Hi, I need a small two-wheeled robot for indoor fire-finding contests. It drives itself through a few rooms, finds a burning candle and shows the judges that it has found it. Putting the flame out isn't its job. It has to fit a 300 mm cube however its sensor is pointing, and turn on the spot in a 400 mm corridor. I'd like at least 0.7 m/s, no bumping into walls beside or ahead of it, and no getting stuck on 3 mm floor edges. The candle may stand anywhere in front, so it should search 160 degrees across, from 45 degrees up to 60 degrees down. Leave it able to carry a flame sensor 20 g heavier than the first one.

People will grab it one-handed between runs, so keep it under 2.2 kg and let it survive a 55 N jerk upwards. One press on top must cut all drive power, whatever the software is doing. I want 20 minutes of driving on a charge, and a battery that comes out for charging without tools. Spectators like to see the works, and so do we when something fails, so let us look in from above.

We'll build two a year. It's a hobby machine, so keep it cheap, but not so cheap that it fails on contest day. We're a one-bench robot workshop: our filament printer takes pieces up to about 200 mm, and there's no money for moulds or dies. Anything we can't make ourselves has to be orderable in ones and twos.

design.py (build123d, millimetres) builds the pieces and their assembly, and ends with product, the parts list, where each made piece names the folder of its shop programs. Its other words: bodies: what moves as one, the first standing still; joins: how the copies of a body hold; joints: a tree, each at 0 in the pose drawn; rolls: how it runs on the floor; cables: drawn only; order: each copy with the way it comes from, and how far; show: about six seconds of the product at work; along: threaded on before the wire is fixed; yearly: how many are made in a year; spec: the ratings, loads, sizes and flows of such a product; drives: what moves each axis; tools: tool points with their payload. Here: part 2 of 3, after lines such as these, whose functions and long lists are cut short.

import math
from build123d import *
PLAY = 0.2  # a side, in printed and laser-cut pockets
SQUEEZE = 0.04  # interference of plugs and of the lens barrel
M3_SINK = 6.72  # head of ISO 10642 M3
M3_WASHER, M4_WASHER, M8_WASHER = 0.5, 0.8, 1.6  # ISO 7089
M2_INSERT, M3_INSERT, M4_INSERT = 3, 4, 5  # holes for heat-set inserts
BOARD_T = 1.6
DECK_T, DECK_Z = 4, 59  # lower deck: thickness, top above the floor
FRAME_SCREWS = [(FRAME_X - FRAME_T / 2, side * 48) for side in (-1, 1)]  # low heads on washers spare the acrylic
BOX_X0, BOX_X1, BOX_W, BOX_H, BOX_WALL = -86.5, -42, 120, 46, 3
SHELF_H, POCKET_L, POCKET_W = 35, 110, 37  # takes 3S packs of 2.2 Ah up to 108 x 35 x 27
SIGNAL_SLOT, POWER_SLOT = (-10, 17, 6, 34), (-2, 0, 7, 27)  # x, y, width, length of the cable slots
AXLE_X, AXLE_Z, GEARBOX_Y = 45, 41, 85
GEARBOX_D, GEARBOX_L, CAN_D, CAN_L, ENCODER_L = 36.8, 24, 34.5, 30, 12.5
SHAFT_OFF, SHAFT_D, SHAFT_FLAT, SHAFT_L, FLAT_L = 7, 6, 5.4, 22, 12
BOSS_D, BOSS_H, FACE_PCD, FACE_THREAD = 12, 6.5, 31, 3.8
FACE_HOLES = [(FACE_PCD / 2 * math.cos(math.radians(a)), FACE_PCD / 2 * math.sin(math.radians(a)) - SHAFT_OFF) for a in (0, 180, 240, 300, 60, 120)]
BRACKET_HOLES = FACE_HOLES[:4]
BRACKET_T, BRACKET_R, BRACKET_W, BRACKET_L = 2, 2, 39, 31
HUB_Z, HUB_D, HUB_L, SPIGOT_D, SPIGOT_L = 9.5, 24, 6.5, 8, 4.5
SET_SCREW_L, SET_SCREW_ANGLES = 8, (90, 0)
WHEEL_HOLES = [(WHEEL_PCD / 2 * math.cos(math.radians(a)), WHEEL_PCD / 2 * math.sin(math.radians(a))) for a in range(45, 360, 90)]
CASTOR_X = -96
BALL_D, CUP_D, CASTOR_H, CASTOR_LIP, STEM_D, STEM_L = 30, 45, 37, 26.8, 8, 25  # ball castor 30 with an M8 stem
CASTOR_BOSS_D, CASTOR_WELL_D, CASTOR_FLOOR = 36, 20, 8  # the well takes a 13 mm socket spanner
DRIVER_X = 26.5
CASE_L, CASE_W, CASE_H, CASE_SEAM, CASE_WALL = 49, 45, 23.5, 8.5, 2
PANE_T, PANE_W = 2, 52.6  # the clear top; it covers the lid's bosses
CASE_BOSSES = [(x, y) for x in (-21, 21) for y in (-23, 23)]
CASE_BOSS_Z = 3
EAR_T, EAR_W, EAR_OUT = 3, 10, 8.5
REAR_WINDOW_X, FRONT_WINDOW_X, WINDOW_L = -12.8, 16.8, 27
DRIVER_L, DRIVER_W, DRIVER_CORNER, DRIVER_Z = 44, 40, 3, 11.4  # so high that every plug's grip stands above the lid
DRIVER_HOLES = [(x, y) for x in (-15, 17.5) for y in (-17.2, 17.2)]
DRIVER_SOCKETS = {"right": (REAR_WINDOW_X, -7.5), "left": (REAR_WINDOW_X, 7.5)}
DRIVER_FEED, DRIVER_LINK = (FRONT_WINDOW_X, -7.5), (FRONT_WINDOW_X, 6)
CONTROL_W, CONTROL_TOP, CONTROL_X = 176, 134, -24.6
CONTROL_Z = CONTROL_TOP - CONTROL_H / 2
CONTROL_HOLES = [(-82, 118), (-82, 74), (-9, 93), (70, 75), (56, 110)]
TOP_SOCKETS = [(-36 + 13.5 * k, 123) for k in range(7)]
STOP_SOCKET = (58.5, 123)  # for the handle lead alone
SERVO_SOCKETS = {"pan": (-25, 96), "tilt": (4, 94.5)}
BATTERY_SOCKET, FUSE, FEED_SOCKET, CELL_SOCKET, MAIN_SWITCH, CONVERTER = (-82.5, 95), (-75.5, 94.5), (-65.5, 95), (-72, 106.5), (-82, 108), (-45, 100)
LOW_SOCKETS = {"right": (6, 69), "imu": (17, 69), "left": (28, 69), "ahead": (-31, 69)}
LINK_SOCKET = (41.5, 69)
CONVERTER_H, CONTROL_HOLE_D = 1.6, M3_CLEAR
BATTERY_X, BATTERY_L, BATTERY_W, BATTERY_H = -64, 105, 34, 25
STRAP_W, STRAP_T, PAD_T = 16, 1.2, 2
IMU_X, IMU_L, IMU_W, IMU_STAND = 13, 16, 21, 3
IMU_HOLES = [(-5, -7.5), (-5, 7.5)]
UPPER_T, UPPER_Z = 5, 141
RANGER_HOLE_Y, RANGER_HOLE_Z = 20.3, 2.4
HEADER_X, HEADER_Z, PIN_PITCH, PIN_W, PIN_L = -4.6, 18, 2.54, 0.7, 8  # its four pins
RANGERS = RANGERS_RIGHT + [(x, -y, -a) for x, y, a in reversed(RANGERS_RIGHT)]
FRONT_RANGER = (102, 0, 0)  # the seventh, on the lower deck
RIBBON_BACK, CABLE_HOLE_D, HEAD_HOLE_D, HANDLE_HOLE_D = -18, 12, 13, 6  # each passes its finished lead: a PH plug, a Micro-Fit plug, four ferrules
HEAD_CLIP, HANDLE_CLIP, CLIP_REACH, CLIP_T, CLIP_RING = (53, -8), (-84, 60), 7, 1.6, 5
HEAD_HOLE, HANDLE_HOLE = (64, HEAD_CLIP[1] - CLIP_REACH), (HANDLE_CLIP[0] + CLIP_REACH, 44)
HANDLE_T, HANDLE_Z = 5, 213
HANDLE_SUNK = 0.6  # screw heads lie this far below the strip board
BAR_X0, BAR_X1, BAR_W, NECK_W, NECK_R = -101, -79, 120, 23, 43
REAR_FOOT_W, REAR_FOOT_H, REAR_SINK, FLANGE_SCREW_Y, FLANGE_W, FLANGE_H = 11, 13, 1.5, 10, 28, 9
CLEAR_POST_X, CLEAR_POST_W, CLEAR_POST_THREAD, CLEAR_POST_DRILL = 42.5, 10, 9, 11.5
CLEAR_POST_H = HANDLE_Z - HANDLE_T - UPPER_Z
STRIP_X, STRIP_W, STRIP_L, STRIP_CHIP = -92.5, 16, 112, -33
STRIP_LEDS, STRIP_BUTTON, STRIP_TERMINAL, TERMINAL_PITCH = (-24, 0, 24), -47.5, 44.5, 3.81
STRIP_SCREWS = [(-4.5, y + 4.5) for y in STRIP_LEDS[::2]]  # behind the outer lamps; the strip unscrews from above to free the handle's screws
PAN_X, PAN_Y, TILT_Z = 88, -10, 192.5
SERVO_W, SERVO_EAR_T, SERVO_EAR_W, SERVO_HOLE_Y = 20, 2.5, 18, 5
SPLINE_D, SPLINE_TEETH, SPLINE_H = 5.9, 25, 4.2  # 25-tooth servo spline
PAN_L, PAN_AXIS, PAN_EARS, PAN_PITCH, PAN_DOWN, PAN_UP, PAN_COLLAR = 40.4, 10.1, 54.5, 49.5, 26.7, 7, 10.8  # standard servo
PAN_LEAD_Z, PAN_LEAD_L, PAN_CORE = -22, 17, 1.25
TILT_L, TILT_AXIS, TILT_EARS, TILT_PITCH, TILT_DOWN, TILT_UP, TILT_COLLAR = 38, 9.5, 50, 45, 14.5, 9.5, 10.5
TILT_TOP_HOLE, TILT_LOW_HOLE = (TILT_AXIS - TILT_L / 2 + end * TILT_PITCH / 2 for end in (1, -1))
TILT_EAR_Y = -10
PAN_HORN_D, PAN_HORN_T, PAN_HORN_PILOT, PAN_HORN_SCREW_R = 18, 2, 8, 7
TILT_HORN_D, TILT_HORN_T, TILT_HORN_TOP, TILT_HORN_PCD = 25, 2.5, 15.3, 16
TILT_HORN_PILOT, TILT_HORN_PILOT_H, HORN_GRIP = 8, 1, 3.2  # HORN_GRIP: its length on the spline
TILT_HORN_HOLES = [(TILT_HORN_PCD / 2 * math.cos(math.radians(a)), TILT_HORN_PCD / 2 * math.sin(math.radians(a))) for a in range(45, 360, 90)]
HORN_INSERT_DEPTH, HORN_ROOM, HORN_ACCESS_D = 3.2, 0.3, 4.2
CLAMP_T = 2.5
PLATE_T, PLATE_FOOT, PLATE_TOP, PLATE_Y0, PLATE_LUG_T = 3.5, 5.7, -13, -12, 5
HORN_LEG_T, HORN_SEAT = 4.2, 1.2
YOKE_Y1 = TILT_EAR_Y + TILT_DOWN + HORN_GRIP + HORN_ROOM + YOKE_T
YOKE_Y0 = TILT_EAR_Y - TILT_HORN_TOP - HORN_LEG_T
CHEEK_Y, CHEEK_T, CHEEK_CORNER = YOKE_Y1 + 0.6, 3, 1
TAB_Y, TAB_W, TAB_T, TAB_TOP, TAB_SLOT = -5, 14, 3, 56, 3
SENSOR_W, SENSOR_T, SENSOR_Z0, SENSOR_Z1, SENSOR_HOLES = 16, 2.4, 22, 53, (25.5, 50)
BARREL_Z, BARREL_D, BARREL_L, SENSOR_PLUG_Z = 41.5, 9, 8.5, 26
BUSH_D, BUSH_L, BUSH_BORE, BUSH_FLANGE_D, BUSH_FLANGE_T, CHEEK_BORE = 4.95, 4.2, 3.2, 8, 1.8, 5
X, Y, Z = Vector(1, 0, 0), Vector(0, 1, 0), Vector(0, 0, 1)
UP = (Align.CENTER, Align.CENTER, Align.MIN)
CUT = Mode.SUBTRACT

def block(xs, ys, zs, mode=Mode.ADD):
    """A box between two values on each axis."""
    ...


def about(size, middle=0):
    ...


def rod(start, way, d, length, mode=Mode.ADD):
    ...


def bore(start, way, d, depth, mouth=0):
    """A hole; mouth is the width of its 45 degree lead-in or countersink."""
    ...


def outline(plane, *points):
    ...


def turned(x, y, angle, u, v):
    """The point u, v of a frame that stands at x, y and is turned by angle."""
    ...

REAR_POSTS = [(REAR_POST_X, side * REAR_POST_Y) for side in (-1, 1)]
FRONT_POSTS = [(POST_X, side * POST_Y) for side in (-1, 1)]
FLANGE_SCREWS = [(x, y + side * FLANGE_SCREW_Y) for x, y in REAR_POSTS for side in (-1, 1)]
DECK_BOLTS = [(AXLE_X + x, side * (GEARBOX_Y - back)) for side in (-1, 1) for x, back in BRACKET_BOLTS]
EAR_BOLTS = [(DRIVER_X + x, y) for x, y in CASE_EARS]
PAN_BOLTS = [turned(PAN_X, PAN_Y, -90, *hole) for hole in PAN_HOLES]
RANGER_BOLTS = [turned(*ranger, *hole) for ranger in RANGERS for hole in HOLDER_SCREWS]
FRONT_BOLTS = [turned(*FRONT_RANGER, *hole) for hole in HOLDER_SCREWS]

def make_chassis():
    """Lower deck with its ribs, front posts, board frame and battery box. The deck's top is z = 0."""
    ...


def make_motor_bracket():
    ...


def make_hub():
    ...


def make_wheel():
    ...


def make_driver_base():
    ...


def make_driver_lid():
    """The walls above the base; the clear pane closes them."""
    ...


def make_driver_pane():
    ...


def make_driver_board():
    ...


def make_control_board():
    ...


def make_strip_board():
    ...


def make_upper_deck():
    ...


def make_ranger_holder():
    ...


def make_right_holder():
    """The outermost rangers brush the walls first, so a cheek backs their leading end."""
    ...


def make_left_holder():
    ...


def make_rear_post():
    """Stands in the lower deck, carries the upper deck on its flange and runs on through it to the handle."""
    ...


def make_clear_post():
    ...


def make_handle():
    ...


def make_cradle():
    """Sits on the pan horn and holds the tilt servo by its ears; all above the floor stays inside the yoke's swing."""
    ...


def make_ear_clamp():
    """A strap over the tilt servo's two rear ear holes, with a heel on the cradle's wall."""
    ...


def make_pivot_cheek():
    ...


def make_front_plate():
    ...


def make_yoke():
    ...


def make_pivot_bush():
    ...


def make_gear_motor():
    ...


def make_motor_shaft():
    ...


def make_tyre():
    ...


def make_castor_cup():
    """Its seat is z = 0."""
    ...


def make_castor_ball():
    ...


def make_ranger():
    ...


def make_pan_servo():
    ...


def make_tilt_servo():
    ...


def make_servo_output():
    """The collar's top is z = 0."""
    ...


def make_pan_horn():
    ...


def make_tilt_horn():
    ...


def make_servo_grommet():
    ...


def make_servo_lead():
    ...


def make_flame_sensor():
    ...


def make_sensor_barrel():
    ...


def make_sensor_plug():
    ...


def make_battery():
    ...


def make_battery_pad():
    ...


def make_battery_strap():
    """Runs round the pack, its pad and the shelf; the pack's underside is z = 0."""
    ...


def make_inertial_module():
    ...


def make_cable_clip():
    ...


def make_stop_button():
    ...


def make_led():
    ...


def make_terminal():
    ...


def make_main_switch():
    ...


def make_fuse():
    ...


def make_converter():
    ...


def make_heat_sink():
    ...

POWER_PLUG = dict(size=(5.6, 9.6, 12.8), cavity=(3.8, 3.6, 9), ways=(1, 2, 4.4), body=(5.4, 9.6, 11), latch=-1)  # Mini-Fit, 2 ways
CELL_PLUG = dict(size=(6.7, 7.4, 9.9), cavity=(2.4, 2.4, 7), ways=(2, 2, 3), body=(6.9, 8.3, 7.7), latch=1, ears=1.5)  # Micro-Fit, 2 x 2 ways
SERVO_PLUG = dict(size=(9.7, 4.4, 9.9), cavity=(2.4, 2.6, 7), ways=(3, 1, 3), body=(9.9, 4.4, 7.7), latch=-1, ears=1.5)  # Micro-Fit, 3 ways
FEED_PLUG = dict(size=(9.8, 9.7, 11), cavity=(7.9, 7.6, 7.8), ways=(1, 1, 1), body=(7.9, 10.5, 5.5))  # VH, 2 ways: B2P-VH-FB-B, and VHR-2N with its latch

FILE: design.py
MOTOR_PLUG = dict(size=(10.2, 5.2, 10.7), cavity=(8.8, 3.8, 6), ways=(1, 1, 1), body=(10.2, 5.2, 7))  # XT30
SIGNAL_PLUG = dict(size=(9.9, 4.5, 6), cavity=(8.6, 3.2, 4.8), ways=(1, 1, 1), body=(9.8, 4.5, 2))  # PH, 4 ways
TOP_PLUG = dict(size=(11.9, 5.5, 7.6), cavity=(8.6, 3.2, 4.8), ways=(1, 1, 1), body=(9.8, 4.5, 2))  # PH, 4 ways, lying on the board: S4B-PH-SM4-TB
STOP_PLUG = dict(size=(8.25, 4.25, 4.05), cavity=(6.4, 2.7, 3), ways=(1, 1, 1), body=(6.8, 3.4, 2.6))  # GH, 4 ways, lying on the board: SM04B-GHS-TB
LATCH_W, LATCH_RAMP, LATCH_T = 2.8, 1.4, 1.1
KK_BACK, KK_FRONT, KK_RIB, KK_H, KK_BASE, KK_WALL_H, LINK_WAYS = 2, 2.85, 3.5, 12.8, 3.3, 11.7, 5  # KK 254: faces and ribs from the row of pins, and heights


def cavities(size, cavity, ways, mode):
    """The ways of a socket; one cut corner keys them."""
    with BuildSketch(Plane.XY.offset(size[2])) as plan:
        with GridLocations(ways[2], ways[2], ways[0], ways[1]):
            Rectangle(*cavity[:2])
        chamfer(plan.vertices().sort_by_distance((-size[0], -size[1], 0))[0], 0.8)
    extrude(plan.sketch, -cavity[2], mode=mode)


def socket(size, cavity, ways, body, latch=0, ears=0):
    with BuildPart() as housing:
        Box(*size, align=UP)
        if ears:
            block(about(size[0] + 2 * ears), (size[1] / 2 - 2, size[1] / 2), (0, size[2] - 2))
        if latch:
            wall = latch * size[1] / 2
            extrude(outline(Plane.YZ, (wall, size[2]), (wall, size[2] - 3), (wall + latch * LATCH_RAMP, size[2] - 3)), LATCH_W / 4, both=True)
        cavities(size, cavity, ways, CUT)
    return housing.part


def plug(size, cavity, ways, body, latch=0, ears=0):
    top = size[2] + body[2]
    with BuildPart() as housing:
        block(about(body[0]), about(body[1]), (size[2], top))
        if latch:
            lever = size[1] / 2 + LATCH_RAMP + 0.1
            block(about(LATCH_W), (0, latch * lever), (size[2] + 1, size[2] + 2.5))
            block(about(LATCH_W), (latch * lever, latch * (lever + LATCH_T)), (size[2] - 4, top - 1))
        cavities(size, (cavity[0] + SQUEEZE, cavity[1] + SQUEEZE, cavity[2]), ways, Mode.ADD)
    return housing.part


def plug_top(kind):
    return kind["size"][2] + kind["body"][2]


def kk_plug(ways):
    """A crimp housing for square pins; its foot is z = 0, and two ribs on its back key it."""
    width = ways * PIN_PITCH + 0.6
    with BuildPart() as housing:
        block(about(width), (-KK_BACK, KK_FRONT), (0, KK_H))
        for side in (-1, 1):
            block((side * (width / 2 - 0.8), side * width / 2), (-KK_RIB, -KK_BACK), (0, KK_H / 2))
        with GridLocations(PIN_PITCH, 1, ways, 1):
            Box(PIN_W - SQUEEZE, PIN_W - SQUEEZE, PIN_L + 1, align=UP, mode=CUT)
    return housing.part


def make_link_socket():
    with BuildPart() as header:
        Box(LINK_WAYS * PIN_PITCH, 5.8, KK_BASE, align=UP)
        block(about((LINK_WAYS - 1) * PIN_PITCH), (-2.9, -KK_BACK - 0.1), (0, KK_WALL_H))  # friction lock
        with GridLocations(PIN_PITCH, 1, LINK_WAYS, 1):
            Box(PIN_W, PIN_W, KK_BASE + PIN_L, align=UP)
    return header.part


def make_top_socket():
    depth, height = TOP_PLUG["size"][1:]
    with BuildPart() as housing:
        add(socket(**TOP_PLUG))
        extrude(outline(Plane.XZ.offset(depth / 2), (-1, height - 3.5), (1, height - 3.5), (0, height - 1)), 0.3, dir=Y, mode=CUT)  # moulded arrow
        with Locations((0, depth / 2 - 0.5, -0.6)):
            with GridLocations(2, 1, 4, 1):  # legs
                Box(0.5, 1, 1.2)
    return housing.part


def make_feed_socket():
    depth, height = FEED_PLUG["size"][1:]
    with BuildPart() as housing:
        add(socket(**FEED_PLUG))
        block(about(4), (0, -depth / 2), (height - 4, height), CUT)  # the shroud is open for the latch
    return housing.part


def make_power_socket(): return socket(**POWER_PLUG)
def make_power_plug(): return plug(**POWER_PLUG)
def make_cell_socket(): return socket(**CELL_PLUG)
def make_cell_plug(): return plug(**CELL_PLUG)
def make_servo_socket(): return socket(**SERVO_PLUG)
def make_servo_plug(): return plug(**SERVO_PLUG)
def make_signal_socket(): return socket(**SIGNAL_PLUG)
def make_signal_plug(): return plug(**SIGNAL_PLUG)
def make_motor_socket(): return socket(**MOTOR_PLUG)
def make_motor_plug(): return plug(**MOTOR_PLUG)
def make_feed_plug(): return plug(**FEED_PLUG)
def make_top_plug(): return plug(**TOP_PLUG)
def make_stop_socket(): return socket(**STOP_PLUG)
def make_stop_plug(): return plug(**STOP_PLUG)
def make_link_plug(): return kk_plug(LINK_WAYS)
def make_ranger_plug(): return kk_plug(4)  # turned round, its ribs land on the ranger's board and it won't seat


# ================================================================ Standard parts
def screw(d, length, head_d, head_h, key=0, dome=0):
    """Bears on z = 0, the shank points to -z; with a hexagon socket of that key, or else a cross recess."""
    with BuildPart() as part:
        Cylinder(head_d / 2, head_h, align=UP)
        fillet(part.edges().group_by(Axis.Z)[-1], dome or d / 10)
        rod((0, 0, 0), -Z, d, length)
        chamfer(part.edges().group_by(Axis.Z)[0], 0.12 * d)
        with BuildSketch(Plane.XY.offset(head_h)):
            if key:
                RegularPolygon(key / 2, 6, major_radius=False)
            else:
                Rectangle(head_d / 2, d / 5)
                Rectangle(d / 5, head_d / 2)
        extrude(amount=-0.55 * head_h, mode=CUT)
    return part.part


def cap_screw(length): return screw(3, length, 5.5, 3, key=2.5)
def button_screw(length): return screw(3, length, 5.7, 1.65, key=2, dome=1.35)
def tapping_screw(d, length): return screw(d, length, round(1.9 * d, 1), round(0.83 * d, 1), dome=0.3 * d)


def ring(outer, inner, z0, z1):
    with BuildPart() as part:
        rod((0, 0, z0), Z, outer, z1 - z0)
        bore((0, 0, z0), Z, inner, z1 - z0)
    return part.part


def hexagon(height, flats=5.5):
    with BuildSketch() as plan:
        RegularPolygon(flats / 2, 6, major_radius=False)
    extrude(plan.sketch, height)


def make_nut():
    with BuildPart() as nut:
        hexagon(2.4)
        bore((0, 0, 0), Z, 3, 2.4)
    return nut.part


def make_lock_nut():
    with BuildPart() as nut:
        hexagon(2.4)
        rod((0, 0, 0), Z, 5.2, 4)
        bore((0, 0, 0), Z, 3, 4)
    return nut.part


def make_castor_nut():
    with BuildPart() as nut:
        hexagon(6.8, flats=13)
        rod((0, 0, 0), Z, 12.2, 9.2)
        bore((0, 0, 0), Z, STEM_D, 9.2)
    return nut.part


def make_handle_bolt():
    with BuildPart() as bolt:
        hexagon(2)
        rod((0, 0, 0), -Z, 3, 12)
    return bolt.part


def make_sunk_screw():
    with BuildPart() as part:
        revolve(outline(Plane.XZ, (0, 0), (M3_SINK / 2, 0), (1.5, 1.5 - M3_SINK / 2), (1.5, -10), (0, -10)), Axis.Z)
        with BuildSketch():
            RegularPolygon(1, 6, major_radius=False)
        extrude(amount=-1.2, mode=CUT)
    return part.part


def grub_screw(length):
    with BuildPart() as part:
        rod((0, 0, 0), -Z, 3, length)
        chamfer(part.edges().group_by(Axis.Z)[0], 0.36)
        with BuildSketch():
            RegularPolygon(0.75, 6, major_radius=False)
        extrude(amount=-2, mode=CUT)
    return part.part


def make_set_screw(): return grub_screw(SET_SCREW_L)
def make_bracket_bolt(): return cap_screw(16)
def make_deck_screw(): return cap_screw(10)
def make_short_screw(): return cap_screw(8)
def make_clip_screw(): return cap_screw(12)
def make_post_screw(): return screw(4, 12, 7, 4, key=3)
def make_face_screw(): return screw(3, 5, 5.6, 2.4, dome=1.1)
def make_m2_screw(): return screw(2, 5, 4, 1.6, dome=0.7)
def make_button_screw_6(): return button_screw(6)
def make_button_screw_8(): return button_screw(8)
def make_button_screw_10(): return button_screw(10)
def make_button_screw_12(): return button_screw(12)
def make_ranger_screw(): return tapping_screw(1.7, 6)
def make_small_tapper(): return tapping_screw(2.2, 6.5)
def make_holder_screw(): return tapping_screw(2.2, 9.5)
def make_lid_screw(): return tapping_screw(2.2, 13)
def make_head_screw(): return tapping_screw(2.9, 9.5)
def make_clamp_screw(): return tapping_screw(2.9, 13)
def make_plate_screw(): return tapping_screw(2.9, 16)
def make_washer(): return ring(7, 3.2, 0, M3_WASHER)
def make_post_washer(): return ring(9, 4.3, 0, M4_WASHER)
def make_castor_washer(): return ring(16, 8.4, 0, M8_WASHER)
def make_m2_insert(): return ring(M2_INSERT, 2, -3, 0)
def make_insert(): return ring(M3_INSERT, 3, -5.7, 0)
def make_short_insert(): return ring(M3_INSERT, 3, -4, 0)
def make_pivot_insert(): return ring(M3_INSERT, 3, -3, 0)
def make_post_insert(): return ring(M4_INSERT, 4, -8, 0)


# ================================================================ Places
def at(x, y, z, way=Z):
    """A place whose z axis points that way."""
    return Plane((x, y, z), z_dir=way).location


def on_front(y, z):
    return Plane((CONTROL_X + BOARD_T, y, z), x_dir=Y, z_dir=X).location


def on_driver(x, y):
    return Location((DRIVER_X + x, y, DECK_Z + DRIVER_Z + BOARD_T), (0, 0, 90))


DECK_UNDER, UPPER_UNDER, STRIP_TOP = DECK_Z - DECK_T, UPPER_Z - UPPER_T, HANDLE_Z + BOARD_T
DRIVES = [Plane((AXLE_X, side * GEARBOX_Y, AXLE_Z), x_dir=-side * X, z_dir=side * Y).location for side in (-1, 1)]  # right, left
DRIVER = Location((DRIVER_X, 0, DECK_Z))
RANGER_PLACES = [Location((x, y, UPPER_Z), (0, 0, angle)) for x, y, angle in RANGERS]
ALL_RANGERS = [*RANGER_PLACES, Location((FRONT_RANGER[0], FRONT_RANGER[1], DECK_Z))]
PAN = Location((PAN_X, PAN_Y, UPPER_Z), (0, 0, -90))
PAN_HORN = Location((PAN_X, PAN_Y, UPPER_Z + PAN_COLLAR))
HEAD = Location((PAN_X, PAN_Y, TILT_Z))
TILT = HEAD * Plane((0, TILT_EAR_Y, 0), x_dir=Z, z_dir=-Y).location
SENSOR = HEAD * Location((TAB_T / 2, TAB_Y, 0))
TOP_PLACES = [on_front(y, z) * Location((0, -TOP_PLUG["size"][2] / 2, TOP_PLUG["size"][1] / 2), (-90, 0, 0)) for y, z in TOP_SOCKETS]
STOP_PLACE = on_front(*STOP_SOCKET) * Location((0, -STOP_PLUG["size"][2] / 2, STOP_PLUG["size"][1] / 2), (-90, 0, 0))
SERVO_PLACES = [on_front(*place) for place in SERVO_SOCKETS.values()]
SIGNAL_PLACES = [on_front(*place) for place in LOW_SOCKETS.values()]
LINK_PLACES = [on_front(*LINK_SOCKET), on_driver(*DRIVER_LINK)]
FEED_PLACES = [on_front(*FEED_SOCKET), on_driver(*DRIVER_FEED)]
MOTOR_PLACES = [on_driver(*place) for place in DRIVER_SOCKETS.values()]
BATTERY_Z, CASTOR_NUT_Z = DECK_Z + SHELF_H + PAD_T, CASTOR_H + CASTOR_FLOOR
CLIPS = [HEAD_CLIP, HANDLE_CLIP]
TOP_WASHERS = FLANGE_SCREWS + CLIPS

if __name__ == "__main__":
    wheel, hub, bracket, motor, shaft = make_wheel(), make_hub(), make_motor_bracket(), make_gear_motor(), make_motor_shaft()
    ranger, holder, rear_post, clip, output = make_ranger(), make_ranger_holder(), make_rear_post(), make_cable_clip(), make_servo_output()
    top_socket, top_plug, servo_socket, servo_plug = make_top_socket(), make_top_plug(), make_servo_socket(), make_servo_plug()
    signal_socket, signal_plug, link_socket, link_plug = make_signal_socket(), make_signal_plug(), make_link_socket(), make_link_plug()
    feed_socket, feed_plug, motor_socket, motor_plug, led = make_feed_socket(), make_feed_plug(), make_motor_socket(), make_motor_plug(), make_led()
    insert, short_insert, post_insert, nut, washer, post_washer = make_insert(), make_short_insert(), make_post_insert(), make_nut(), make_washer(), make_post_washer()
    bracket_bolt, deck_screw, short_screw, post_screw, sunk_screw = make_bracket_bolt(), make_deck_screw(), make_short_screw(), make_post_screw(), make_sunk_screw()
    face_screw, set_screw, m2_screw, ranger_screw, holder_screw = make_face_screw(), make_set_screw(), make_m2_screw(), make_ranger_screw(), make_holder_screw()
    button_6, button_8, button_10, button_12 = make_button_screw_6(), make_button_screw_8(), make_button_screw_10(), make_button_screw_12()
    small_tapper, lid_screw, head_screw, clamp_screw = make_small_tapper(), make_lid_screw(), make_head_screw(), make_clamp_screw()
    clip_screw, lock_nut, m2_insert, ranger_plug, tyre = make_clip_screw(), make_lock_nut(), make_m2_insert(), make_ranger_plug(), make_tyre()
    ear_y, cheek_out = TILT_EAR_Y - SERVO_EAR_T, CHEEK_Y + CHEEK_T
    bush = HEAD * at(0, YOKE_Y1 + BUSH_L + BUSH_FLANGE_T, 0, -Y)

    assembly = Compound(children=[
        Location((0, 0, DECK_Z)) * make_chassis(),  # Chassis-1
        Location((0, 0, UPPER_UNDER)) * make_upper_deck(),  # Upper deck-1
        *[Location((x, y, DECK_Z - REAR_SINK)) * rear_post for x, y in REAR_POSTS],  # Rear post
        Location((CLEAR_POST_X, 0, UPPER_Z)) * make_clear_post(),  # Clear post-1
        Location((0, 0, HANDLE_Z - HANDLE_T)) * make_handle(),  # Handle-1

        *[drive * bracket for drive in DRIVES],  # Motor bracket
        *[drive * motor for drive in DRIVES],  # Gear motor
        *[drive * shaft for drive in DRIVES],  # Motor shaft
        *[drive * Location((0, 0, HUB_Z)) * hub for drive in DRIVES],  # Hub
        *[drive * Location((0, 0, HUB_Z + HUB_L)) * wheel for drive in DRIVES],  # Wheel
        *[drive * Location((0, 0, HUB_Z + HUB_L)) * tyre for drive in DRIVES],  # Tyre
        Location((CASTOR_X, 0, CASTOR_H)) * make_castor_cup(),  # Castor cup-1
        Location((CASTOR_X, 0, CASTOR_H)) * make_castor_ball(),  # Castor ball-1

        DRIVER * make_driver_base(),  # Driver base-1
        DRIVER * make_driver_lid(),  # Driver lid-1
        DRIVER * Location((0, 0, CASE_H - PANE_T)) * make_driver_pane(),  # Driver pane-1
        DRIVER * Location((0, 0, DRIVER_Z)) * make_driver_board(),  # Driver board-1
        on_front(0, CONTROL_Z) * Location((0, 0, -BOARD_T)) * make_control_board(),  # Control board-1
        *[place * top_socket for place in TOP_PLACES],  # Top socket
        *[place * top_plug for place in TOP_PLACES],  # Top plug
        STOP_PLACE * make_stop_socket(),  # Stop socket-1
        STOP_PLACE * make_stop_plug(),  # Stop plug-1
        *[place * servo_socket for place in SERVO_PLACES],  # Servo socket
        *[place * servo_plug for place in SERVO_PLACES],  # Servo plug
        *[place * signal_socket for place in SIGNAL_PLACES],  # Signal socket
        *[place * signal_plug for place in SIGNAL_PLACES],  # Signal plug
        *[place * link_socket for place in LINK_PLACES],  # Link socket
        *[place * Location((0, 0, KK_BASE)) * link_plug for place in LINK_PLACES],  # Link plug
        on_front(*BATTERY_SOCKET) * make_power_socket(),  # Power socket-1
        on_front(*BATTERY_SOCKET) * make_power_plug(),  # Power plug-1
        *[place * feed_socket for place in FEED_PLACES],  # Feed socket
        *[place * feed_plug for place in FEED_PLACES],  # Feed plug
        *[place * motor_socket for place in MOTOR_PLACES],  # Motor socket
        *[place * motor_plug for place in MOTOR_PLACES],  # Motor plug
        on_front(*CELL_SOCKET) * make_cell_socket(),  # Cell socket-1
        on_front(*CELL_SOCKET) * make_cell_plug(),  # Cell plug-1
        on_front(*FUSE) * make_fuse(),  # Fuse-1
        on_front(*MAIN_SWITCH) * make_main_switch(),  # Main switch-1
        on_front(*CONVERTER) * make_converter(),  # Converter-1
        on_front(*CONVERTER) * Location((0, 0, CONVERTER_H)) * make_heat_sink(),  # Heat sink-1
        Location((BATTERY_X, 0, DECK_Z + SHELF_H)) * make_battery_pad(),  # Battery pad-1
        Location((BATTERY_X, 0, BATTERY_Z)) * make_battery(),  # Battery-1
        Location((BATTERY_X, 0, BATTERY_Z)) * make_battery_strap(),  # Battery strap-1
        Location((IMU_X, 0, DECK_UNDER - IMU_STAND)) * make_inertial_module(),  # Inertial module-1

        *[place * ranger for place in ALL_RANGERS],  # Ranger
        *[place * Location((HEADER_X, 0, HEADER_Z), (0, 0, -90)) * ranger_plug for place in ALL_RANGERS],  # Ranger plug
        RANGER_PLACES[0] * make_right_holder(),  # Right holder-1
        *[place * holder for place in [*RANGER_PLACES[1:-1], ALL_RANGERS[-1]]],  # Ranger holder
        RANGER_PLACES[-1] * make_left_holder(),  # Left holder-1
        Location((*HEAD_CLIP, UPPER_UNDER), (0, 0, -90)) * clip,  # Cable clip-1
        Location((*HANDLE_CLIP, UPPER_UNDER)) * clip,  # Cable clip-2
        Location((STRIP_X, 0, HANDLE_Z)) * make_strip_board(),  # Strip board-1
        *[Location((STRIP_X, y, STRIP_TOP)) * led for y in STRIP_LEDS],  # LED
        Location((STRIP_X, STRIP_BUTTON, STRIP_TOP)) * make_stop_button(),  # Stop button-1
        Location((STRIP_X, STRIP_TERMINAL, STRIP_TOP)) * make_terminal(),  # Terminal-1
        *[at(STRIP_X + x, y, HANDLE_Z) * m2_insert for x, y in STRIP_SCREWS],  # Strip insert
        *[at(STRIP_X + x, y, STRIP_TOP) * m2_screw for x, y in STRIP_SCREWS],  # Strip screw

        PAN * make_pan_servo(),  # Pan servo-1
        PAN * Location((PAN_AXIS, 0, PAN_LEAD_Z)) * make_servo_grommet(),  # Servo grommet-1
        PAN * Location((PAN_AXIS, 0, PAN_LEAD_Z)) * make_servo_lead(),  # Servo lead-1
        PAN_HORN * output,  # Pan output-1
        PAN_HORN * make_pan_horn(),  # Pan horn-1
        HEAD * make_cradle(),  # Cradle-1
        HEAD * make_ear_clamp(),  # Ear clamp-1
        HEAD * Plane.XZ.offset(-cheek_out).location * make_pivot_cheek(),  # Pivot cheek-1
        HEAD * make_front_plate(),  # Front plate-1
        TILT * make_tilt_servo(),  # Tilt servo-1
        TILT * Location((0, 0, TILT_COLLAR)) * make_servo_output(),  # Tilt output-1
        TILT * Location((0, 0, TILT_COLLAR)) * make_tilt_horn(),  # Tilt horn-1
        HEAD * make_yoke(),  # Yoke-1
        bush * make_pivot_bush(),  # Pivot bush-1
        SENSOR * make_flame_sensor(),  # Flame sensor-1
        SENSOR * Location((SENSOR_T, 0, BARREL_Z)) * make_sensor_barrel(),  # Sensor barrel-1
        SENSOR * Location((0, SENSOR_W / 2, SENSOR_PLUG_Z)) * make_sensor_plug(),  # Sensor plug-1

        *[at(x, y, UPPER_UNDER) * post_insert for x, y in FRONT_POSTS],  # Post insert
        *[at(x, y, UPPER_UNDER) * insert for x, y in FRAME_SCREWS],  # Frame insert
        *[at(CONTROL_X, y, z, X) * insert for y, z in CONTROL_HOLES],  # Board insert
        *[at(x, y, DECK_Z - REAR_SINK, -Z) * insert for x, y in REAR_POSTS],  # Foot insert
        *[at(x, y, UPPER_UNDER) * insert for x, y in FLANGE_SCREWS],  # Flange insert
        *[at(x, y, HANDLE_Z - HANDLE_T) * insert for x, y in REAR_POSTS],  # Handle insert
        *[drive * at(x, y, HUB_Z + HUB_L, -Z) * short_insert for drive in DRIVES for x, y in WHEEL_HOLES],  # Wheel insert
        HEAD * at(0, YOKE_Y1, 0, Y) * make_pivot_insert(),  # Pivot insert-1
        *[TILT * at(x, y, TILT_HORN_TOP, -Z) * m2_insert for x, y in TILT_HORN_HOLES],  # Horn insert

        *[at(x, y, DECK_UNDER - BRACKET_T, -Z) * bracket_bolt for x, y in DECK_BOLTS],  # Bracket bolt
        *[at(x, y, DECK_Z) * washer for x, y in DECK_BOLTS],  # Bracket washer
        *[at(x, y, DECK_Z + M3_WASHER) * nut for x, y in DECK_BOLTS],  # Bracket nut
        *[drive * at(x, y, BRACKET_T) * face_screw for drive in DRIVES for x, y in BRACKET_HOLES],  # Face screw
        *[drive * at(x, y, HUB_Z, -Z) * button_10 for drive in DRIVES for x, y in WHEEL_HOLES],  # Wheel screw
        *[drive * Rot(0, 0, angle) * at(seat + SET_SCREW_L, 0, HUB_Z + HUB_L / 2, X) * set_screw for drive in DRIVES
          for angle, seat in zip(SET_SCREW_ANGLES, (SHAFT_FLAT - SHAFT_D / 2, SHAFT_D / 2 - 0.01))],  # Set screw
        at(CASTOR_X, 0, CASTOR_NUT_Z) * make_castor_washer(),  # Castor washer-1
        at(CASTOR_X, 0, CASTOR_NUT_Z + M8_WASHER) * make_castor_nut(),  # Castor nut-1
        *[at(x, y, DECK_UNDER, -Z) * short_screw for x, y in REAR_POSTS],  # Foot screw
        *[at(x, y, DECK_Z + EAR_T) * button_12 for x, y in EAR_BOLTS],  # Ear bolt
        *[at(x, y, DECK_UNDER, -Z) * lock_nut for x, y in EAR_BOLTS],  # Ear nut
        *[DRIVER * at(x, y, DRIVER_Z + BOARD_T) * small_tapper for x, y in DRIVER_HOLES],  # Driver screw
        *[DRIVER * at(x, y, CASE_BOSS_Z, -Z) * lid_screw for x, y in CASE_BOSSES],  # Lid screw
        *[DRIVER * at(x, y, CASE_H) * small_tapper for x, y in CASE_BOSSES],  # Pane screw
        *[at(IMU_X + x, y, DECK_UNDER - IMU_STAND - BOARD_T, -Z) * small_tapper for x, y in IMU_HOLES],  # Module screw
        *[on_front(y, z) * button_6 for y, z in CONTROL_HOLES],  # Board screw
        *[at(x, y, UPPER_Z) * post_washer for x, y in FRONT_POSTS],  # Post washer
        *[at(x, y, UPPER_Z + M4_WASHER) * post_screw for x, y in FRONT_POSTS],  # Post screw
        *[at(x, y, UPPER_Z) * washer for x, y in TOP_WASHERS],  # Deck washer
        *[at(x, y, UPPER_Z + M3_WASHER) * deck_screw for x, y in FLANGE_SCREWS],  # Deck screw
        *[at(x, y, UPPER_Z + M3_WASHER) * clip_screw for x, y in CLIPS],  # Clip screw
        *[at(x, y, UPPER_UNDER - CLIP_T, -Z) * lock_nut for x, y in CLIPS],  # Clip nut
        *[at(x, y, UPPER_Z) * washer for x, y in FRAME_SCREWS],  # Frame washer
        *[at(x, y, UPPER_Z + M3_WASHER) * button_10 for x, y in FRAME_SCREWS],  # Frame screw
        *[at(x, y, HANDLE_Z - HANDLE_SUNK) * sunk_screw for x, y in REAR_POSTS],  # Handle screw
        at(CLEAR_POST_X, 0, UPPER_UNDER, -Z) * button_12,  # Clear post screw-1
        at(CLEAR_POST_X, 0, HANDLE_Z) * washer,  # Handle washer-1
        at(CLEAR_POST_X, 0, HANDLE_Z + M3_WASHER) * make_handle_bolt(),  # Handle bolt-1
        *[place * at(0, side * RANGER_HOLE_Y, RANGER_HOLE_Z, X) * ranger_screw for place in ALL_RANGERS for side in (-1, 1)],  # Ranger screw
        *[at(x, y, under, -Z) * holder_screw for bolts, under in ((RANGER_BOLTS, UPPER_UNDER), (FRONT_BOLTS, DECK_UNDER)) for x, y in bolts],  # Holder screw
        *[at(x, y, UPPER_Z + SERVO_EAR_T) * button_12 for x, y in PAN_BOLTS],  # Servo bolt
        *[at(x, y, UPPER_UNDER, -Z) * lock_nut for x, y in PAN_BOLTS],  # Servo nut
        PAN_HORN * at(0, 0, SPLINE_H + 1.5) * button_6,  # Pan screw-1
        *[PAN_HORN * at(0, side * PAN_HORN_SCREW_R, SPLINE_H - PAN_HORN_T, -Z) * small_tapper for side in (-1, 1)],  # Horn screw
        *[HEAD * at(SERVO_HOLE_Y, ear_y, z, -Y) * head_screw for z in (TILT_TOP_HOLE, TILT_LOW_HOLE)],  # Tilt servo screw
        *[HEAD * at(-SERVO_HOLE_Y, ear_y - CLAMP_T, z, -Y) * clamp_screw for z in (TILT_TOP_HOLE, TILT_LOW_HOLE)],  # Clamp screw
        HEAD * at(-SERVO_HOLE_Y, cheek_out, TILT_LOW_HOLE, Y) * clamp_screw,  # Cheek screw-1
        HEAD * at(SERVO_HOLE_Y, cheek_out + PLATE_LUG_T, TILT_LOW_HOLE, Y) * make_plate_screw(),  # Plate screw-1
        *[TILT * at(x, y, TILT_HORN_TOP - TILT_HORN_T, -Z) * m2_screw for x, y in TILT_HORN_HOLES],  # Tilt horn screw
        HEAD * at(0, YOKE_Y0 + HORN_SEAT, 0, -Y) * button_8,  # Yoke screw-1
        bush * at(0, 0, 0, -Z) * button_10,  # Pivot screw-1
        *[HEAD * at(-TAB_T / 2, TAB_Y, z, -X) * m2_screw for z in SENSOR_HOLES],  # Sensor screw
    ])


# ================================================================ Product
def copies(name, *numbers):
    """copies("Nut", 4) is Nut-1 to Nut-4; copies("Nut", 3, 4) is Nut-3 to Nut-4."""
    first, last = numbers if len(numbers) == 2 else (1, numbers[0])
    return [f"{name}-{k}" for k in range(first, last + 1)]


def made(folder, material, finish):
    return {"folder": folder, "material": material, "finish": finish}


def unit(name, material, finish, grams, **more):
    return {"bought": name, "material": material, "finish": finish, "grams": grams, **more}


def standard(size, *names, finish="zinc steel"):
    return {name: {"bought": size, "finish": finish} for name in names}


def tapped(d, pitch, start, end):
    return {"male": False, "d": d, "pitch": pitch, "from": list(start), "to": list(end)}


def put(names, way=None, travel=30):
    names = [names] if isinstance(names, str) else names
    return {"put": names} if way is None else {"put": names, "from": [round(v, 4) for v in way], "travel": travel}


def group(name, *steps):
    return {"group": name, "steps": list(steps)}

def cable(d, finish, corners, bodies=()):
    """A lead through corners, each rounded to a little over three diameters. bodies: those of its first points; the rest lie on the frame."""
    points, radius = [Vector(*corner) for corner in corners], 3.3 * d
    ways = [(b - a).normalized() for a, b in zip(points, points[1:])]
    through = [(points[0], ways[0])]
    for point, before, after in zip(points[1:], ways, ways[1:]):
        back = radius * math.tan(math.radians(before.get_angle(after)) / 2)
        through += [(point - before * back, before), (point + after * back, after)]
    through.append((points[-1], ways[-1]))
    bodies = [*bodies, *["frame"] * len(through)]
    return {"d": d, "finish": finish, "through": [[body, [round(v, 2) for v in point], [round(v, 3) for v in way]] for body, (point, way) in zip(bodies, through)]}


def cores(d, finishes, corners, across, bodies=()):
    """A lead of single cores. across: the step from core to core at the first corners; the last holds for the rest."""
    steps = [*across, *across[-1:] * len(corners)]
    return [cable(d, finish, [Vector(*corner) + step * (k - (len(finishes) - 1) / 2) for corner, step in zip(corners, steps)], bodies) for k, finish in enumerate(finishes)]


GEAR_MOTOR = "gear motor 37 mm, 50:1, 12 V, 200 rpm, 1.18 N m and 5 A stalled, Hall encoder"
PAN_SERVO = "hobby servo standard 55 g, metal gears, 6 V, 1 N m"
TILT_SERVO = "hobby servo low profile 38 x 20, metal gears, 6 V, 0.6 N m"
CASTOR = "ball castor with stem 30, M8 x 25, nylon ball, 35 kg"
FLAME_SENSOR = "infrared thermopile flame sensor module with lens barrel and two M2 brass bushes, 5 V 2 mA"
OUTPUT_THREAD = [tapped(3, 0.5, (0, 0, SPLINE_H), (0, 0, SPLINE_H - 6))]
BLACK, BRASS = {"finish": "blackened steel"}, {"finish": "brass"}
GREY, LIGHT_GREY, YELLOW, RED, DARK, WHITE = "#5a5a5e plastic", "#77777a plastic", "#e3bb1c plastic", "#b3282b plastic", "#1e1e20 plastic", "white plastic"

pieces = {
    "Chassis": made("chassis", "PA12", GREY),
    "Upper deck": made("upper_deck", "acrylic", "clear"),
    "Rear post": made("rear_post", "PETG", DARK),
    "Clear post": {**made("clear_post", "acrylic", "clear"), "threads": [tapped(3, 0.5, (0, 0, 0), (0, 0, CLEAR_POST_THREAD)), tapped(3, 0.5, (0, 0, CLEAR_POST_H), (0, 0, CLEAR_POST_H - CLEAR_POST_THREAD))]},
    "Handle": made("handle", "PETG", YELLOW),
    "Motor bracket": made("motor_bracket", "aluminium 5052-H32", "aluminium"),
    "Hub": made("hub", "aluminium 6061-T6", "aluminium"),
    "Wheel": made("wheel", "PETG", YELLOW),
    "Driver base": made("driver_base", "PA12", RED),
    "Driver lid": made("driver_lid", "PA12", RED),
    "Driver pane": made("driver_pane", "acrylic", "clear"),
    "Driver board": made("driver_board", "FR4", "green plastic"),
    "Control board": made("control_board", "FR4", "#17508c plastic"),
    "Strip board": made("strip_board", "FR4", GREY),
    "Ranger holder": made("ranger_holder", "PETG", GREY),
    "Right holder": made("right_holder", "PETG", LIGHT_GREY),
    "Left holder": made("left_holder", "PETG", LIGHT_GREY),
    "Cradle": made("cradle", "PETG", DARK),
    "Ear clamp": made("ear_clamp", "PETG", DARK),
    "Pivot cheek": made("pivot_cheek", "acrylic", "#4a4a4e plastic"),
    "Front plate": made("front_plate", "PA12", LIGHT_GREY),
    "Yoke": made("yoke", "PA12", LIGHT_GREY),
    "Pivot bush": made("pivot_bush", "brass C360", "brass"),

    "Gear motor": unit(GEAR_MOTOR, "steel", "steel", 198, threads=[tapped(3, 0.5, (x, y, 0), (x, y, -FACE_THREAD)) for x, y in FACE_HOLES]),
    "Motor shaft": unit(GEAR_MOTOR, "steel", "steel", 7),
    "Tyre": unit("solid nitrile rubber strip 8 x 2, 251 long", "rubber", "black rubber", 4.8),
    "Castor cup": unit(CASTOR, "zinc steel", "zinc steel", 195.6, threads=[{"male": True, "d": STEM_D, "pitch": 1.25, "from": [0, 0, 0], "to": [0, 0, STEM_L]}]),
    "Castor ball": unit(CASTOR, "pa6", DARK, 16.1),
    "Pan servo": unit(PAN_SERVO, "pa6, glass-filled", DARK, 53),
    "Pan output": unit(PAN_SERVO, "brass", "brass", 1.2, threads=OUTPUT_THREAD),
    "Servo grommet": unit(PAN_SERVO, "rubber", "black rubber", 0.2),
    "Servo lead": unit(PAN_SERVO, "copper wire in pvc", "#e2561b plastic", 0.2),
    "Pan horn": unit("round servo horn 18 mm, 25 teeth", "pom", DARK, 0.9),
    "Tilt servo": unit(TILT_SERVO, "pc", "#3c3c40 plastic", 38),
    "Tilt output": unit(TILT_SERVO, "brass", "brass", 1.2, threads=OUTPUT_THREAD),
    "Tilt horn": unit("round servo horn 25 mm, 25 teeth, four holes on a 16 circle", "pom", GREY, 1.8),
    "Flame sensor": unit(FLAME_SENSOR, "FR4", LIGHT_GREY, 2.5, threads=[tapped(2, 0.4, (0, 0, z), (SENSOR_T, 0, z)) for z in SENSOR_HOLES]),
    "Sensor barrel": unit(FLAME_SENSOR, "hdpe", YELLOW, 1),
    "Sensor plug": unit(FLAME_SENSOR, "pa6", WHITE, 0.1),
    "Ranger": unit("ultrasonic ranger HC-SR04, 40 kHz, 5 V 15 mA", "FR4", DARK, 8.5),
    "Inertial module": unit("inertial module GY-521, gyro and accelerometer, 5 V 5 mA", "FR4", "blue plastic", 2),
    "Battery": unit("lithium polymer pack 3S, 11.1 V, 2.2 Ah, 20 A, with protection board and thermistor", "lithium polymer", "#2a52a8 plastic", 185),
    "Battery pad": unit("self-adhesive non-slip foam pad 104 x 33 x 2", "foam", "black rubber", 1),
    "Battery strap": unit("hook-and-loop strap 16 x 200", "fabric", "black fabric", 3),
    "Cable clip": unit("nylon P-clip 3.4 mm, 7 wide, M3", "pa6", WHITE, 0.2),
    "LED": unit("white LED lamp, diffused dome 5.5, 3 V 20 mA", "epoxy", WHITE, 0.3),
    "Stop button": unit("latching push button, normally closed, 24 V 0.1 A, surface mount", "stainless steel", "steel", 1.2),
    "Terminal": unit("screw terminal, 4 poles, 3.81 mm, surface mount, 8 A", "pa6", LIGHT_GREY, 2.5),
    "Main switch": unit("latching push switch, side action, 30 V 4 A", "pa6", LIGHT_GREY, 1),
    "Fuse": unit("low-profile mini blade fuse 10 A in a board holder", "pa6", DARK, 1.5),
    "Converter": unit("step-down converter chip TPS54560, 6 V 5 A", "epoxy", DARK, 0.1),
    "Heat sink": unit("finned heat sink 11.5 x 11 x 4.5, self-adhesive", "aluminium", "#b0207e paint", 1),
    "Top socket": unit("board socket PH, 4 ways, lying, 2 A", "pa6", WHITE, 0.5),
    "Top plug": unit("plug PH, 4 ways, 2 A", "pa6", WHITE, 0.2),
    "Stop socket": unit("board socket GH, 4 ways, lying, 1 A", "pa6", WHITE, 0.1),
    "Stop plug": unit("plug GH, 4 ways, 1 A", "pa6", WHITE, 0.1),
    "Ranger plug": unit("plug KK 254, 4 ways, with keying ribs, 2.5 A", "pa6", DARK, 0.6),
    "Servo socket": unit("board socket Micro-Fit, 3 ways, 5 A", "pa6", WHITE, 0.6),
    "Servo plug": unit("plug Micro-Fit, 3 ways, 5 A", "pa6", WHITE, 0.4),
    "Signal socket": unit("board socket PH, 4 ways, 2 A", "pa6", WHITE, 0.3),
    "Signal plug": unit("plug PH, 4 ways, 2 A", "pa6", WHITE, 0.2),
    "Link socket": unit("board socket KK 254, 5 ways, friction lock, 2.5 A", "pa6", DARK, 0.6),
    "Link plug": unit("plug KK 254, 5 ways, with keying ribs, 2.5 A", "pa6", DARK, 0.7),
    "Power socket": unit("board socket Mini-Fit Plus, 2 ways, 13 A", "pa6", DARK, 1),
    "Power plug": unit("plug Mini-Fit Plus, 2 ways, 13 A", "pa6", DARK, 1),
    "Feed socket": unit("board socket VH, shrouded, 2 ways, 10 A", "pa6", DARK, 0.9),
    "Feed plug": unit("plug VH, 2 ways, 10 A", "pa6", DARK, 0.9),
    "Motor socket": unit("board socket XT30, 2 ways, 15 A", "pa6", DARK, 0.9),
    "Motor plug": unit("plug XT30, 2 ways, 15 A", "pa6", DARK, 1),
    "Cell socket": unit("board socket Micro-Fit, 2 x 2 ways, 5 A", "pa6", WHITE, 0.7),
    "Cell plug": unit("plug Micro-Fit, 2 x 2 ways, 5 A", "pa6", WHITE, 0.7),

    # The screws of the drives and head have a nylon locking patch and the bracket nuts get thread locker; neither is drawn
    **standard("INSERT M4x8", "Post insert", **BRASS),
    **standard("INSERT M3x5.7", "Frame insert", "Board insert", "Foot insert", "Flange insert", "Handle insert", **BRASS),
    **standard("INSERT M3x4", "Wheel insert", **BRASS),
    **standard("INSERT M3x3", "Pivot insert", **BRASS),
    **standard("INSERT M2x3", "Strip insert", "Horn insert", **BRASS),
    **standard("ISO4762 M4x12", "Post screw"),
    **standard("ISO4762 M3x16", "Bracket bolt"),
    **standard("ISO4762 M3x10", "Deck screw"),
    **standard("ISO4762 M3x12", "Clip screw"),
    **standard("ISO4762 M3x8", "Foot screw"),
    **standard("ISO7380 M3x6", "Board screw", "Pan screw", **BLACK),
    **standard("ISO7380 M3x8", "Yoke screw", **BLACK),
    **standard("ISO7380 M3x10", "Wheel screw", "Pivot screw", **BLACK),
    **standard("ISO7380 M3x12", "Servo bolt", "Ear bolt", "Clear post screw", **BLACK),
    **standard("ISO7380 M3x10", "Frame screw"),
    **standard("ISO10642 M3x10", "Handle screw"),
    **standard("ISO7045 M3x5", "Face screw"),
    **standard("ISO7045 M2x5", "Sensor screw", "Tilt horn screw", "Strip screw", **BLACK),
    **standard("ISO4017 M3x12", "Handle bolt"),
    **standard("ISO4026 M3x8", "Set screw"),
    **standard("TAPPING 1.7x6", "Ranger screw", **BLACK),
    **standard("TAPPING 2.2x6.5", "Driver screw", "Module screw", "Horn screw", "Pane screw", **BLACK),
    **standard("TAPPING 2.2x9.5", "Holder screw"),
    **standard("TAPPING 2.2x13", "Lid screw"),
    **standard("TAPPING 2.9x9.5", "Tilt servo screw", **BLACK),
    **standard("TAPPING 2.9x13", "Clamp screw", "Cheek screw", **BLACK),
    **standard("TAPPING 2.9x16", "Plate screw", **BLACK),
    **standard("ISO4032 M3", "Bracket nut"),
    **standard("ISO10511 M3", "Ear nut", "Clip nut", "Servo nut"),
    **standard("ISO7089 M3", "Bracket washer", "Deck washer", "Frame washer", "Handle washer"),
    **standard("ISO7089 M4", "Post washer"),
    **standard("ISO7040 M8", "Castor nut"),
    **standard("ISO7089 M8", "Castor washer"),
}

CONTROL_PARTS = [*copies("Top socket", 7), "Stop socket-1", *copies("Servo socket", 2), *copies("Signal socket", 4), "Link socket-1", "Power socket-1", "Feed socket-1", "Cell socket-1", "Fuse-1", "Main switch-1", "Converter-1"]
DRIVER_PARTS = [*copies("Motor socket", 2), "Feed socket-2", "Link socket-2"]
STRIP_PARTS = [*copies("LED", 3), "Stop button-1", "Terminal-1"]
PLUGS = {"Top": 7, "Stop": 1, "Servo": 2, "Signal": 4, "Link": 2, "Power": 1, "Cell": 1, "Feed": 2, "Motor": 2}
INSERTS = {
    "Chassis-1": [*copies("Post insert", 2), *copies("Frame insert", 2), *copies("Board insert", 5)],
    **{f"Rear post-{k}": [f"Foot insert-{k}", f"Handle insert-{k}", *copies("Flange insert", 2 * k - 1, 2 * k)] for k in (1, 2)},
    **{f"Wheel-{k}": copies("Wheel insert", 4 * k - 3, 4 * k) for k in (1, 2)},
    "Yoke-1": ["Pivot insert-1", *copies("Horn insert", 4)],
    "Handle-1": copies("Strip insert", 2),
}
HOLDERS = ["Right holder-1", *copies("Ranger holder", 4), "Left holder-1", "Ranger holder-5"]


def wheel_copies(k):
    return [f"Wheel-{k}", f"Tyre-{k}", f"Hub-{k}", f"Motor shaft-{k}", *copies("Set screw", 2 * k - 1, 2 * k), *copies("Wheel screw", 4 * k - 3, 4 * k), *copies("Wheel insert", 4 * k - 3, 4 * k)]


def drive_steps(k, side):
    out, four = side * Y, (4 * k - 3, 4 * k)
    return [
        {"put": [f"Gear motor-{k}", f"Motor shaft-{k}"], "path": [[0, -side * (SHAFT_L + 3), 0], [0, 0, -40]]},
        put(copies("Face screw", *four), out),
        group(f"wheel {k}", put(f"Wheel-{k}"), put(f"Tyre-{k}", out), put(copies("Wheel insert", *four), -out), put(f"Hub-{k}", -out), put(copies("Wheel screw", *four), -out)),
        put(f"@wheel {k}", out),
        put(f"Set screw-{2 * k - 1}", Z), put(f"Set screw-{2 * k}", -side * X),
    ]


def ranger_steps(k):
    ahead = X.rotate(Axis.Z, [*RANGERS, FRONT_RANGER][k - 1][2])
    return [group(f"ranger {k}", put(HOLDERS[k - 1]), put(f"Ranger-{k}", ahead), put(copies("Ranger screw", 2 * k - 1, 2 * k), ahead)), put(f"@ranger {k}", Z)]


# The head is built on the upper deck before the rangers stand in the driver's way; the cheek's screws are tightened last, on the seated bush
head_steps = [
    put(["Pan servo-1", "Pan output-1"], Z, 40), put(copies("Servo bolt", 4), Z), put(copies("Servo nut", 4), -Z, 10),
    put(["Servo grommet-1", "Servo lead-1"], -Y, 10),  # they belong to the servo, and go in with it, bent aside in the window's notch
    group("cradle", put("Cradle-1"), put("Pan horn-1", -Z), put(copies("Horn screw", 2), -Z)),
    put("@cradle", Z), put("Pan screw-1", Z, 12),
    put(["Tilt servo-1", "Tilt output-1"], X), put(copies("Tilt servo screw", 2), -Y, 120), put("Ear clamp-1", -Y, 15), put(copies("Clamp screw", 2), -Y, 120),
    group("yoke", put("Yoke-1"), put("Pivot insert-1", Y), put(copies("Horn insert", 4), Y, 10), put("Tilt horn-1", Y, 10), put(copies("Tilt horn screw", 4), Y, 120),
          put(["Flame sensor-1", "Sensor barrel-1", "Sensor plug-1"], X), put(copies("Sensor screw", 2), -X)),
    {"put": ["@yoke"], "path": [[0, -HORN_GRIP - HORN_ROOM / 2, 0], [0, 0, 40]]}, put("Yoke screw-1", -Y, 120),
    put("Pivot cheek-1", Y, 15), put("Pivot bush-1", Y, 15), put("Pivot screw-1", Y, 120), put("Cheek screw-1", Y, 120), put("Front plate-1", X), put("Plate screw-1", Y, 120),
]

order = [
    put("Chassis-1"),
    put(copies("Post insert", 2) + copies("Frame insert", 2), Z), put(copies("Board insert", 5), X, 10), put("Battery pad-1", Z),
    put(["Castor cup-1", "Castor ball-1"], -Z), put("Castor washer-1", Z), put("Castor nut-1", Z, 90),
    put("Inertial module-1", -Z), put(copies("Module screw", 2), -Z),
    group("control board", put("Control board-1"), put(CONTROL_PARTS, X), put("Heat sink-1", X)),
    {"put": ["@control board"], "path": [[24, 0, 0], [0, 0, 90]]}, put(copies("Board screw", 5), X, 160),
    put([*copies("Signal plug", 4), "Link plug-1", "Feed plug-1"], X, 12),
    group("driver board", put("Driver board-1"), put(DRIVER_PARTS, Z)),
    group("driver", put("Driver base-1"), put("@driver board", Z), put(copies("Driver screw", 4), Z), put("Driver lid-1", Z), put(copies("Lid screw", 4), -Z),
          put("Driver pane-1", Z), put(copies("Pane screw", 4), Z)),
    put("@driver", Z, 90), put(copies("Ear bolt", 4), Z), put(copies("Ear nut", 4), -Z), put(copies("Motor plug", 2) + ["Feed plug-2", "Link plug-2"], Z),
    put(copies("Motor bracket", 2), -Z), put(copies("Bracket bolt", 8), -Z), put(copies("Bracket washer", 8), Z), put(copies("Bracket nut", 8), Z),
    *drive_steps(1, -1), *drive_steps(2, 1),
    *[step for k in (1, 2) for step in (
        group(f"rear post {k}", put(f"Rear post-{k}"), put(f"Foot insert-{k}", -Z), put([f"Handle insert-{k}", *copies("Flange insert", 2 * k - 1, 2 * k)], Z)), put(f"@rear post {k}", Z, 50))],
    put(copies("Foot screw", 2), -Z),
    *ranger_steps(7), put(copies("Holder screw", 13, 14), -Z), put("Ranger plug-7", Z),
    group("upper deck", put("Upper deck-1"), *head_steps, *[step for k in range(1, 7) for step in ranger_steps(k)], put(copies("Holder screw", 12), -Z),
          put(copies("Ranger plug", 6), Z), put("Clear post-1", Z), put("Clear post screw-1", -Z),
          put(copies("Deck washer", 5, 6), Z), put(copies("Clip screw", 2), Z), put(copies("Cable clip", 2), -Z), put(copies("Clip nut", 2), -Z)),  # the clips close on the laid leads
    put("@upper deck", Z, 110),
    put(copies("Post washer", 2) + copies("Deck washer", 4) + copies("Frame washer", 2), Z), put(copies("Post screw", 2) + copies("Deck screw", 4) + copies("Frame screw", 2), Z),
    {"put": copies("Top plug", 7), "path": [[0, 0, TOP_PLUG["cavity"][2] + PLAY], [30, 0, 0]]},
    {"put": ["Stop plug-1"], "path": [[0, 0, STOP_PLUG["cavity"][2] + PLAY], [30, 0, 0]]}, put(copies("Servo plug", 2), X, 12),
    group("handle", put("Handle-1"), put(copies("Strip insert", 2), Z)), put("@handle", Z), put("Handle washer-1", Z), put(copies("Handle screw", 2) + ["Handle bolt-1"], Z),
    group("strip", put("Strip board-1"), put(STRIP_PARTS, Z)), put("@strip", Z), put(copies("Strip screw", 2), Z),
    {"put": ["Battery-1"], "path": [[0, 0, BOX_H - SHELF_H - PAD_T + 1], [0, -170, 0]]}, {"put": ["Battery strap-1"], "in_place": "wound"},
    put(["Cell plug-1", "Power plug-1"], X, 15),
]

# Supply rails
#   battery  11.1 V, 20 A pack -> battery lead -> Mini-Fit socket, 13 A; its negative is the only return. The pack comes out to be charged
#   cells    balance lead -> Micro-Fit socket -> 100k at each of the three taps -> the controller's ADC; the cells' own negative is left open
#   motors   11.1 V: 10 A blade fuse -> P-channel transistor -> feed lead, VH, 10 A -> driver board. The transistor is on only while 5 V returns through the stop button
#   servos   6 V, 5 A: 3 A fuse -> main switch, 4 A -> TPS54560 under the heat sink, enabled through the stop button
#   logic    5 V, 3 A: the same fuse and switch -> TPS5430; 3.3 V, 0.8 A from it for the STM32F103
# Loads and inputs
#   wheel motors, 1.5 A rated and 5 A stalled each: a TC4427, a bridge of four transistors and a 2 A resettable fuse each -> motor leads, XT30
#   the link ribbon brings two pulse inputs for each motor, and a signal ground behind 100 ohm. No brakes, no fan
#   encoders, 10 mA each: encoder ribbons -> timer inputs        pan servo 2 A, tilt servo 1.2 A: servo leads -> 6 V rail and a timer output each
#   seven rangers, 15 mA each: ranger ribbons -> six top sockets and, for the front one, a low socket       flame sensor and inertial module: ribbons -> one I2C bus each
#   stop button and three LEDs: handle lead -> GH socket of its own (5 V, stop return, data, ground); the controller reads the stop return through a transistor's gate and can't drive it
RIBBON, MOTOR_LEAD, POWER_LEAD = 1, 2.1, 2.4  # thickness of the flat leads
TILT_CORE, HANDLE_CORE = 1, 0.8
SERVO_LOOKS = ["#4a2c1a plastic", "#c0261f plastic", "#e2561b plastic"]  # ground, 6 V, pulse
RIBBON_LOOK, LEAD_LOOK = "#9a9a9e plastic", "black rubber"
FACE_X = CONTROL_X + BOARD_T
RUN_Z, CLIP_Z, LOW_Z = UPPER_UNDER - 1.6, UPPER_UNDER - CLIP_RING / 2, AXLE_Z - SHAFT_OFF
TOP_X, TOP_Z = FACE_X + TOP_PLUG["size"][1] / 2, TOP_SOCKETS[0][1] - TOP_PLUG["size"][2] / 2 + plug_top(TOP_PLUG)  # where the wires leave a top plug
TOP_Y = [y for y, z in TOP_SOCKETS]
STOP_X, STOP_Z = FACE_X + STOP_PLUG["size"][1] / 2, STOP_SOCKET[1] - STOP_PLUG["size"][2] / 2 + plug_top(STOP_PLUG)
AHEAD_X, AHEAD_TOP = FRONT_RANGER[0] + HEADER_X, DECK_Z + HEADER_Z + KK_H  # where the ribbon leaves the front ranger's plug
DRIVER_TOP = DECK_Z + DRIVER_Z + BOARD_T
CAP_X, CAP_Y = AXLE_X - CAN_D / 2, GEARBOX_Y - GEARBOX_L - CAN_L - ENCODER_L / 2


def into_top_socket(y):
    return [(TOP_X, y, RUN_Z), (TOP_X, y, TOP_Z)]


def ranger_ribbon(ranger, y, lane):
    """Up out of the ranger's plug, down through the deck and along under it."""
    pins, hole, top = turned(*ranger, HEADER_X, 0), turned(*ranger, RIBBON_BACK, 0), UPPER_Z + HEADER_Z + KK_H
    return cable(RIBBON, RIBBON_LOOK, [(*pins, top), (*pins, top + 4), (*hole, top + 4), (*hole, RUN_Z), (lane, y, RUN_Z), *into_top_socket(y)])


def into_driver(name):
    """Up behind the housing, over its wall and down into a plug."""
    x, y = DRIVER_SOCKETS[name]
    top = DRIVER_TOP + plug_top(MOTOR_PLUG)
    return [(POWER_SLOT[0] - 0.5, y, LOW_Z + 6), (POWER_SLOT[0] - 0.5, y, top + 8.5), (DRIVER_X + x, y, top + 8.5), (DRIVER_X + x, y, top)]


def into_low_socket(name, depth):
    y, z = LOW_SOCKETS[name]
    return [(SIGNAL_SLOT[0], y, depth), (SIGNAL_SLOT[0], y, z), (FACE_X + plug_top(SIGNAL_PLUG), y, z)]


def into_servo_socket(name):
    y, z = SERVO_SOCKETS[name]
    x = FACE_X + plug_top(SERVO_PLUG)
    return [(x + 5, y, RUN_Z - 4), (x + 5, y, z), (x, y, z)]


def from_battery(x, lane, level, socket_place, kind, reach):
    """From the pack's end round the end of the frame, above the main switch, and down into a plug on the board's face."""
    y, z = socket_place
    start, top = BATTERY_Z + BATTERY_H - 7, FACE_X + plug_top(kind)
    return [(x, -BATTERY_L / 2, start), (x, -BOX_W / 2, start), (x, lane, level), (top + reach, lane, level), (top + reach, y, z), (top, y, z)]


SENSOR_X, SENSOR_Y, SENSOR_Z = PAN_X + TAB_T / 2 + SENSOR_T / 2, PAN_Y + TAB_Y + SENSOR_W / 2 + 4.5, TILT_Z + SENSOR_PLUG_Z
HOLE_X, HOLE_Y = HEAD_HOLE
FRONT_X, LINK_TOP, FEED_TOP = DRIVER_X + FRONT_WINDOW_X, KK_BASE + KK_H, plug_top(FEED_PLUG)
DROP_X = BAR_X1 + 4.5  # where the handle lead drops past the crossbar
cables = [
    *[ranger_ribbon(ranger, y, lane) for ranger, y, lane in zip(RANGERS, TOP_Y[:3] + TOP_Y[4:7], (-10, -2, 6, 6, -2, -10))],
    cable(RIBBON, RIBBON_LOOK, [(AHEAD_X, 0, AHEAD_TOP), (AHEAD_X, 0, AHEAD_TOP + 4), (88, LOW_SOCKETS["ahead"][0], AHEAD_TOP + 4), (88, *LOW_SOCKETS["ahead"]),
                                (FACE_X + plug_top(SIGNAL_PLUG), *LOW_SOCKETS["ahead"])]),
    cable(RIBBON, LEAD_LOOK, [(SENSOR_X, SENSOR_Y, SENSOR_Z), (SENSOR_X, SENSOR_Y + 5, SENSOR_Z), (66, SENSOR_Y + 5, SENSOR_Z), (44, 36, 197), (44, 36, 163), (66, 8, 160), (HOLE_X - 1.2, HOLE_Y, 153),
                              (HOLE_X - 1.2, HOLE_Y, CLIP_Z + 0.9), (40, HOLE_Y, CLIP_Z + 0.9), (10, TOP_Y[3], RUN_Z), *into_top_socket(TOP_Y[3])], ["yoke"] * 3),
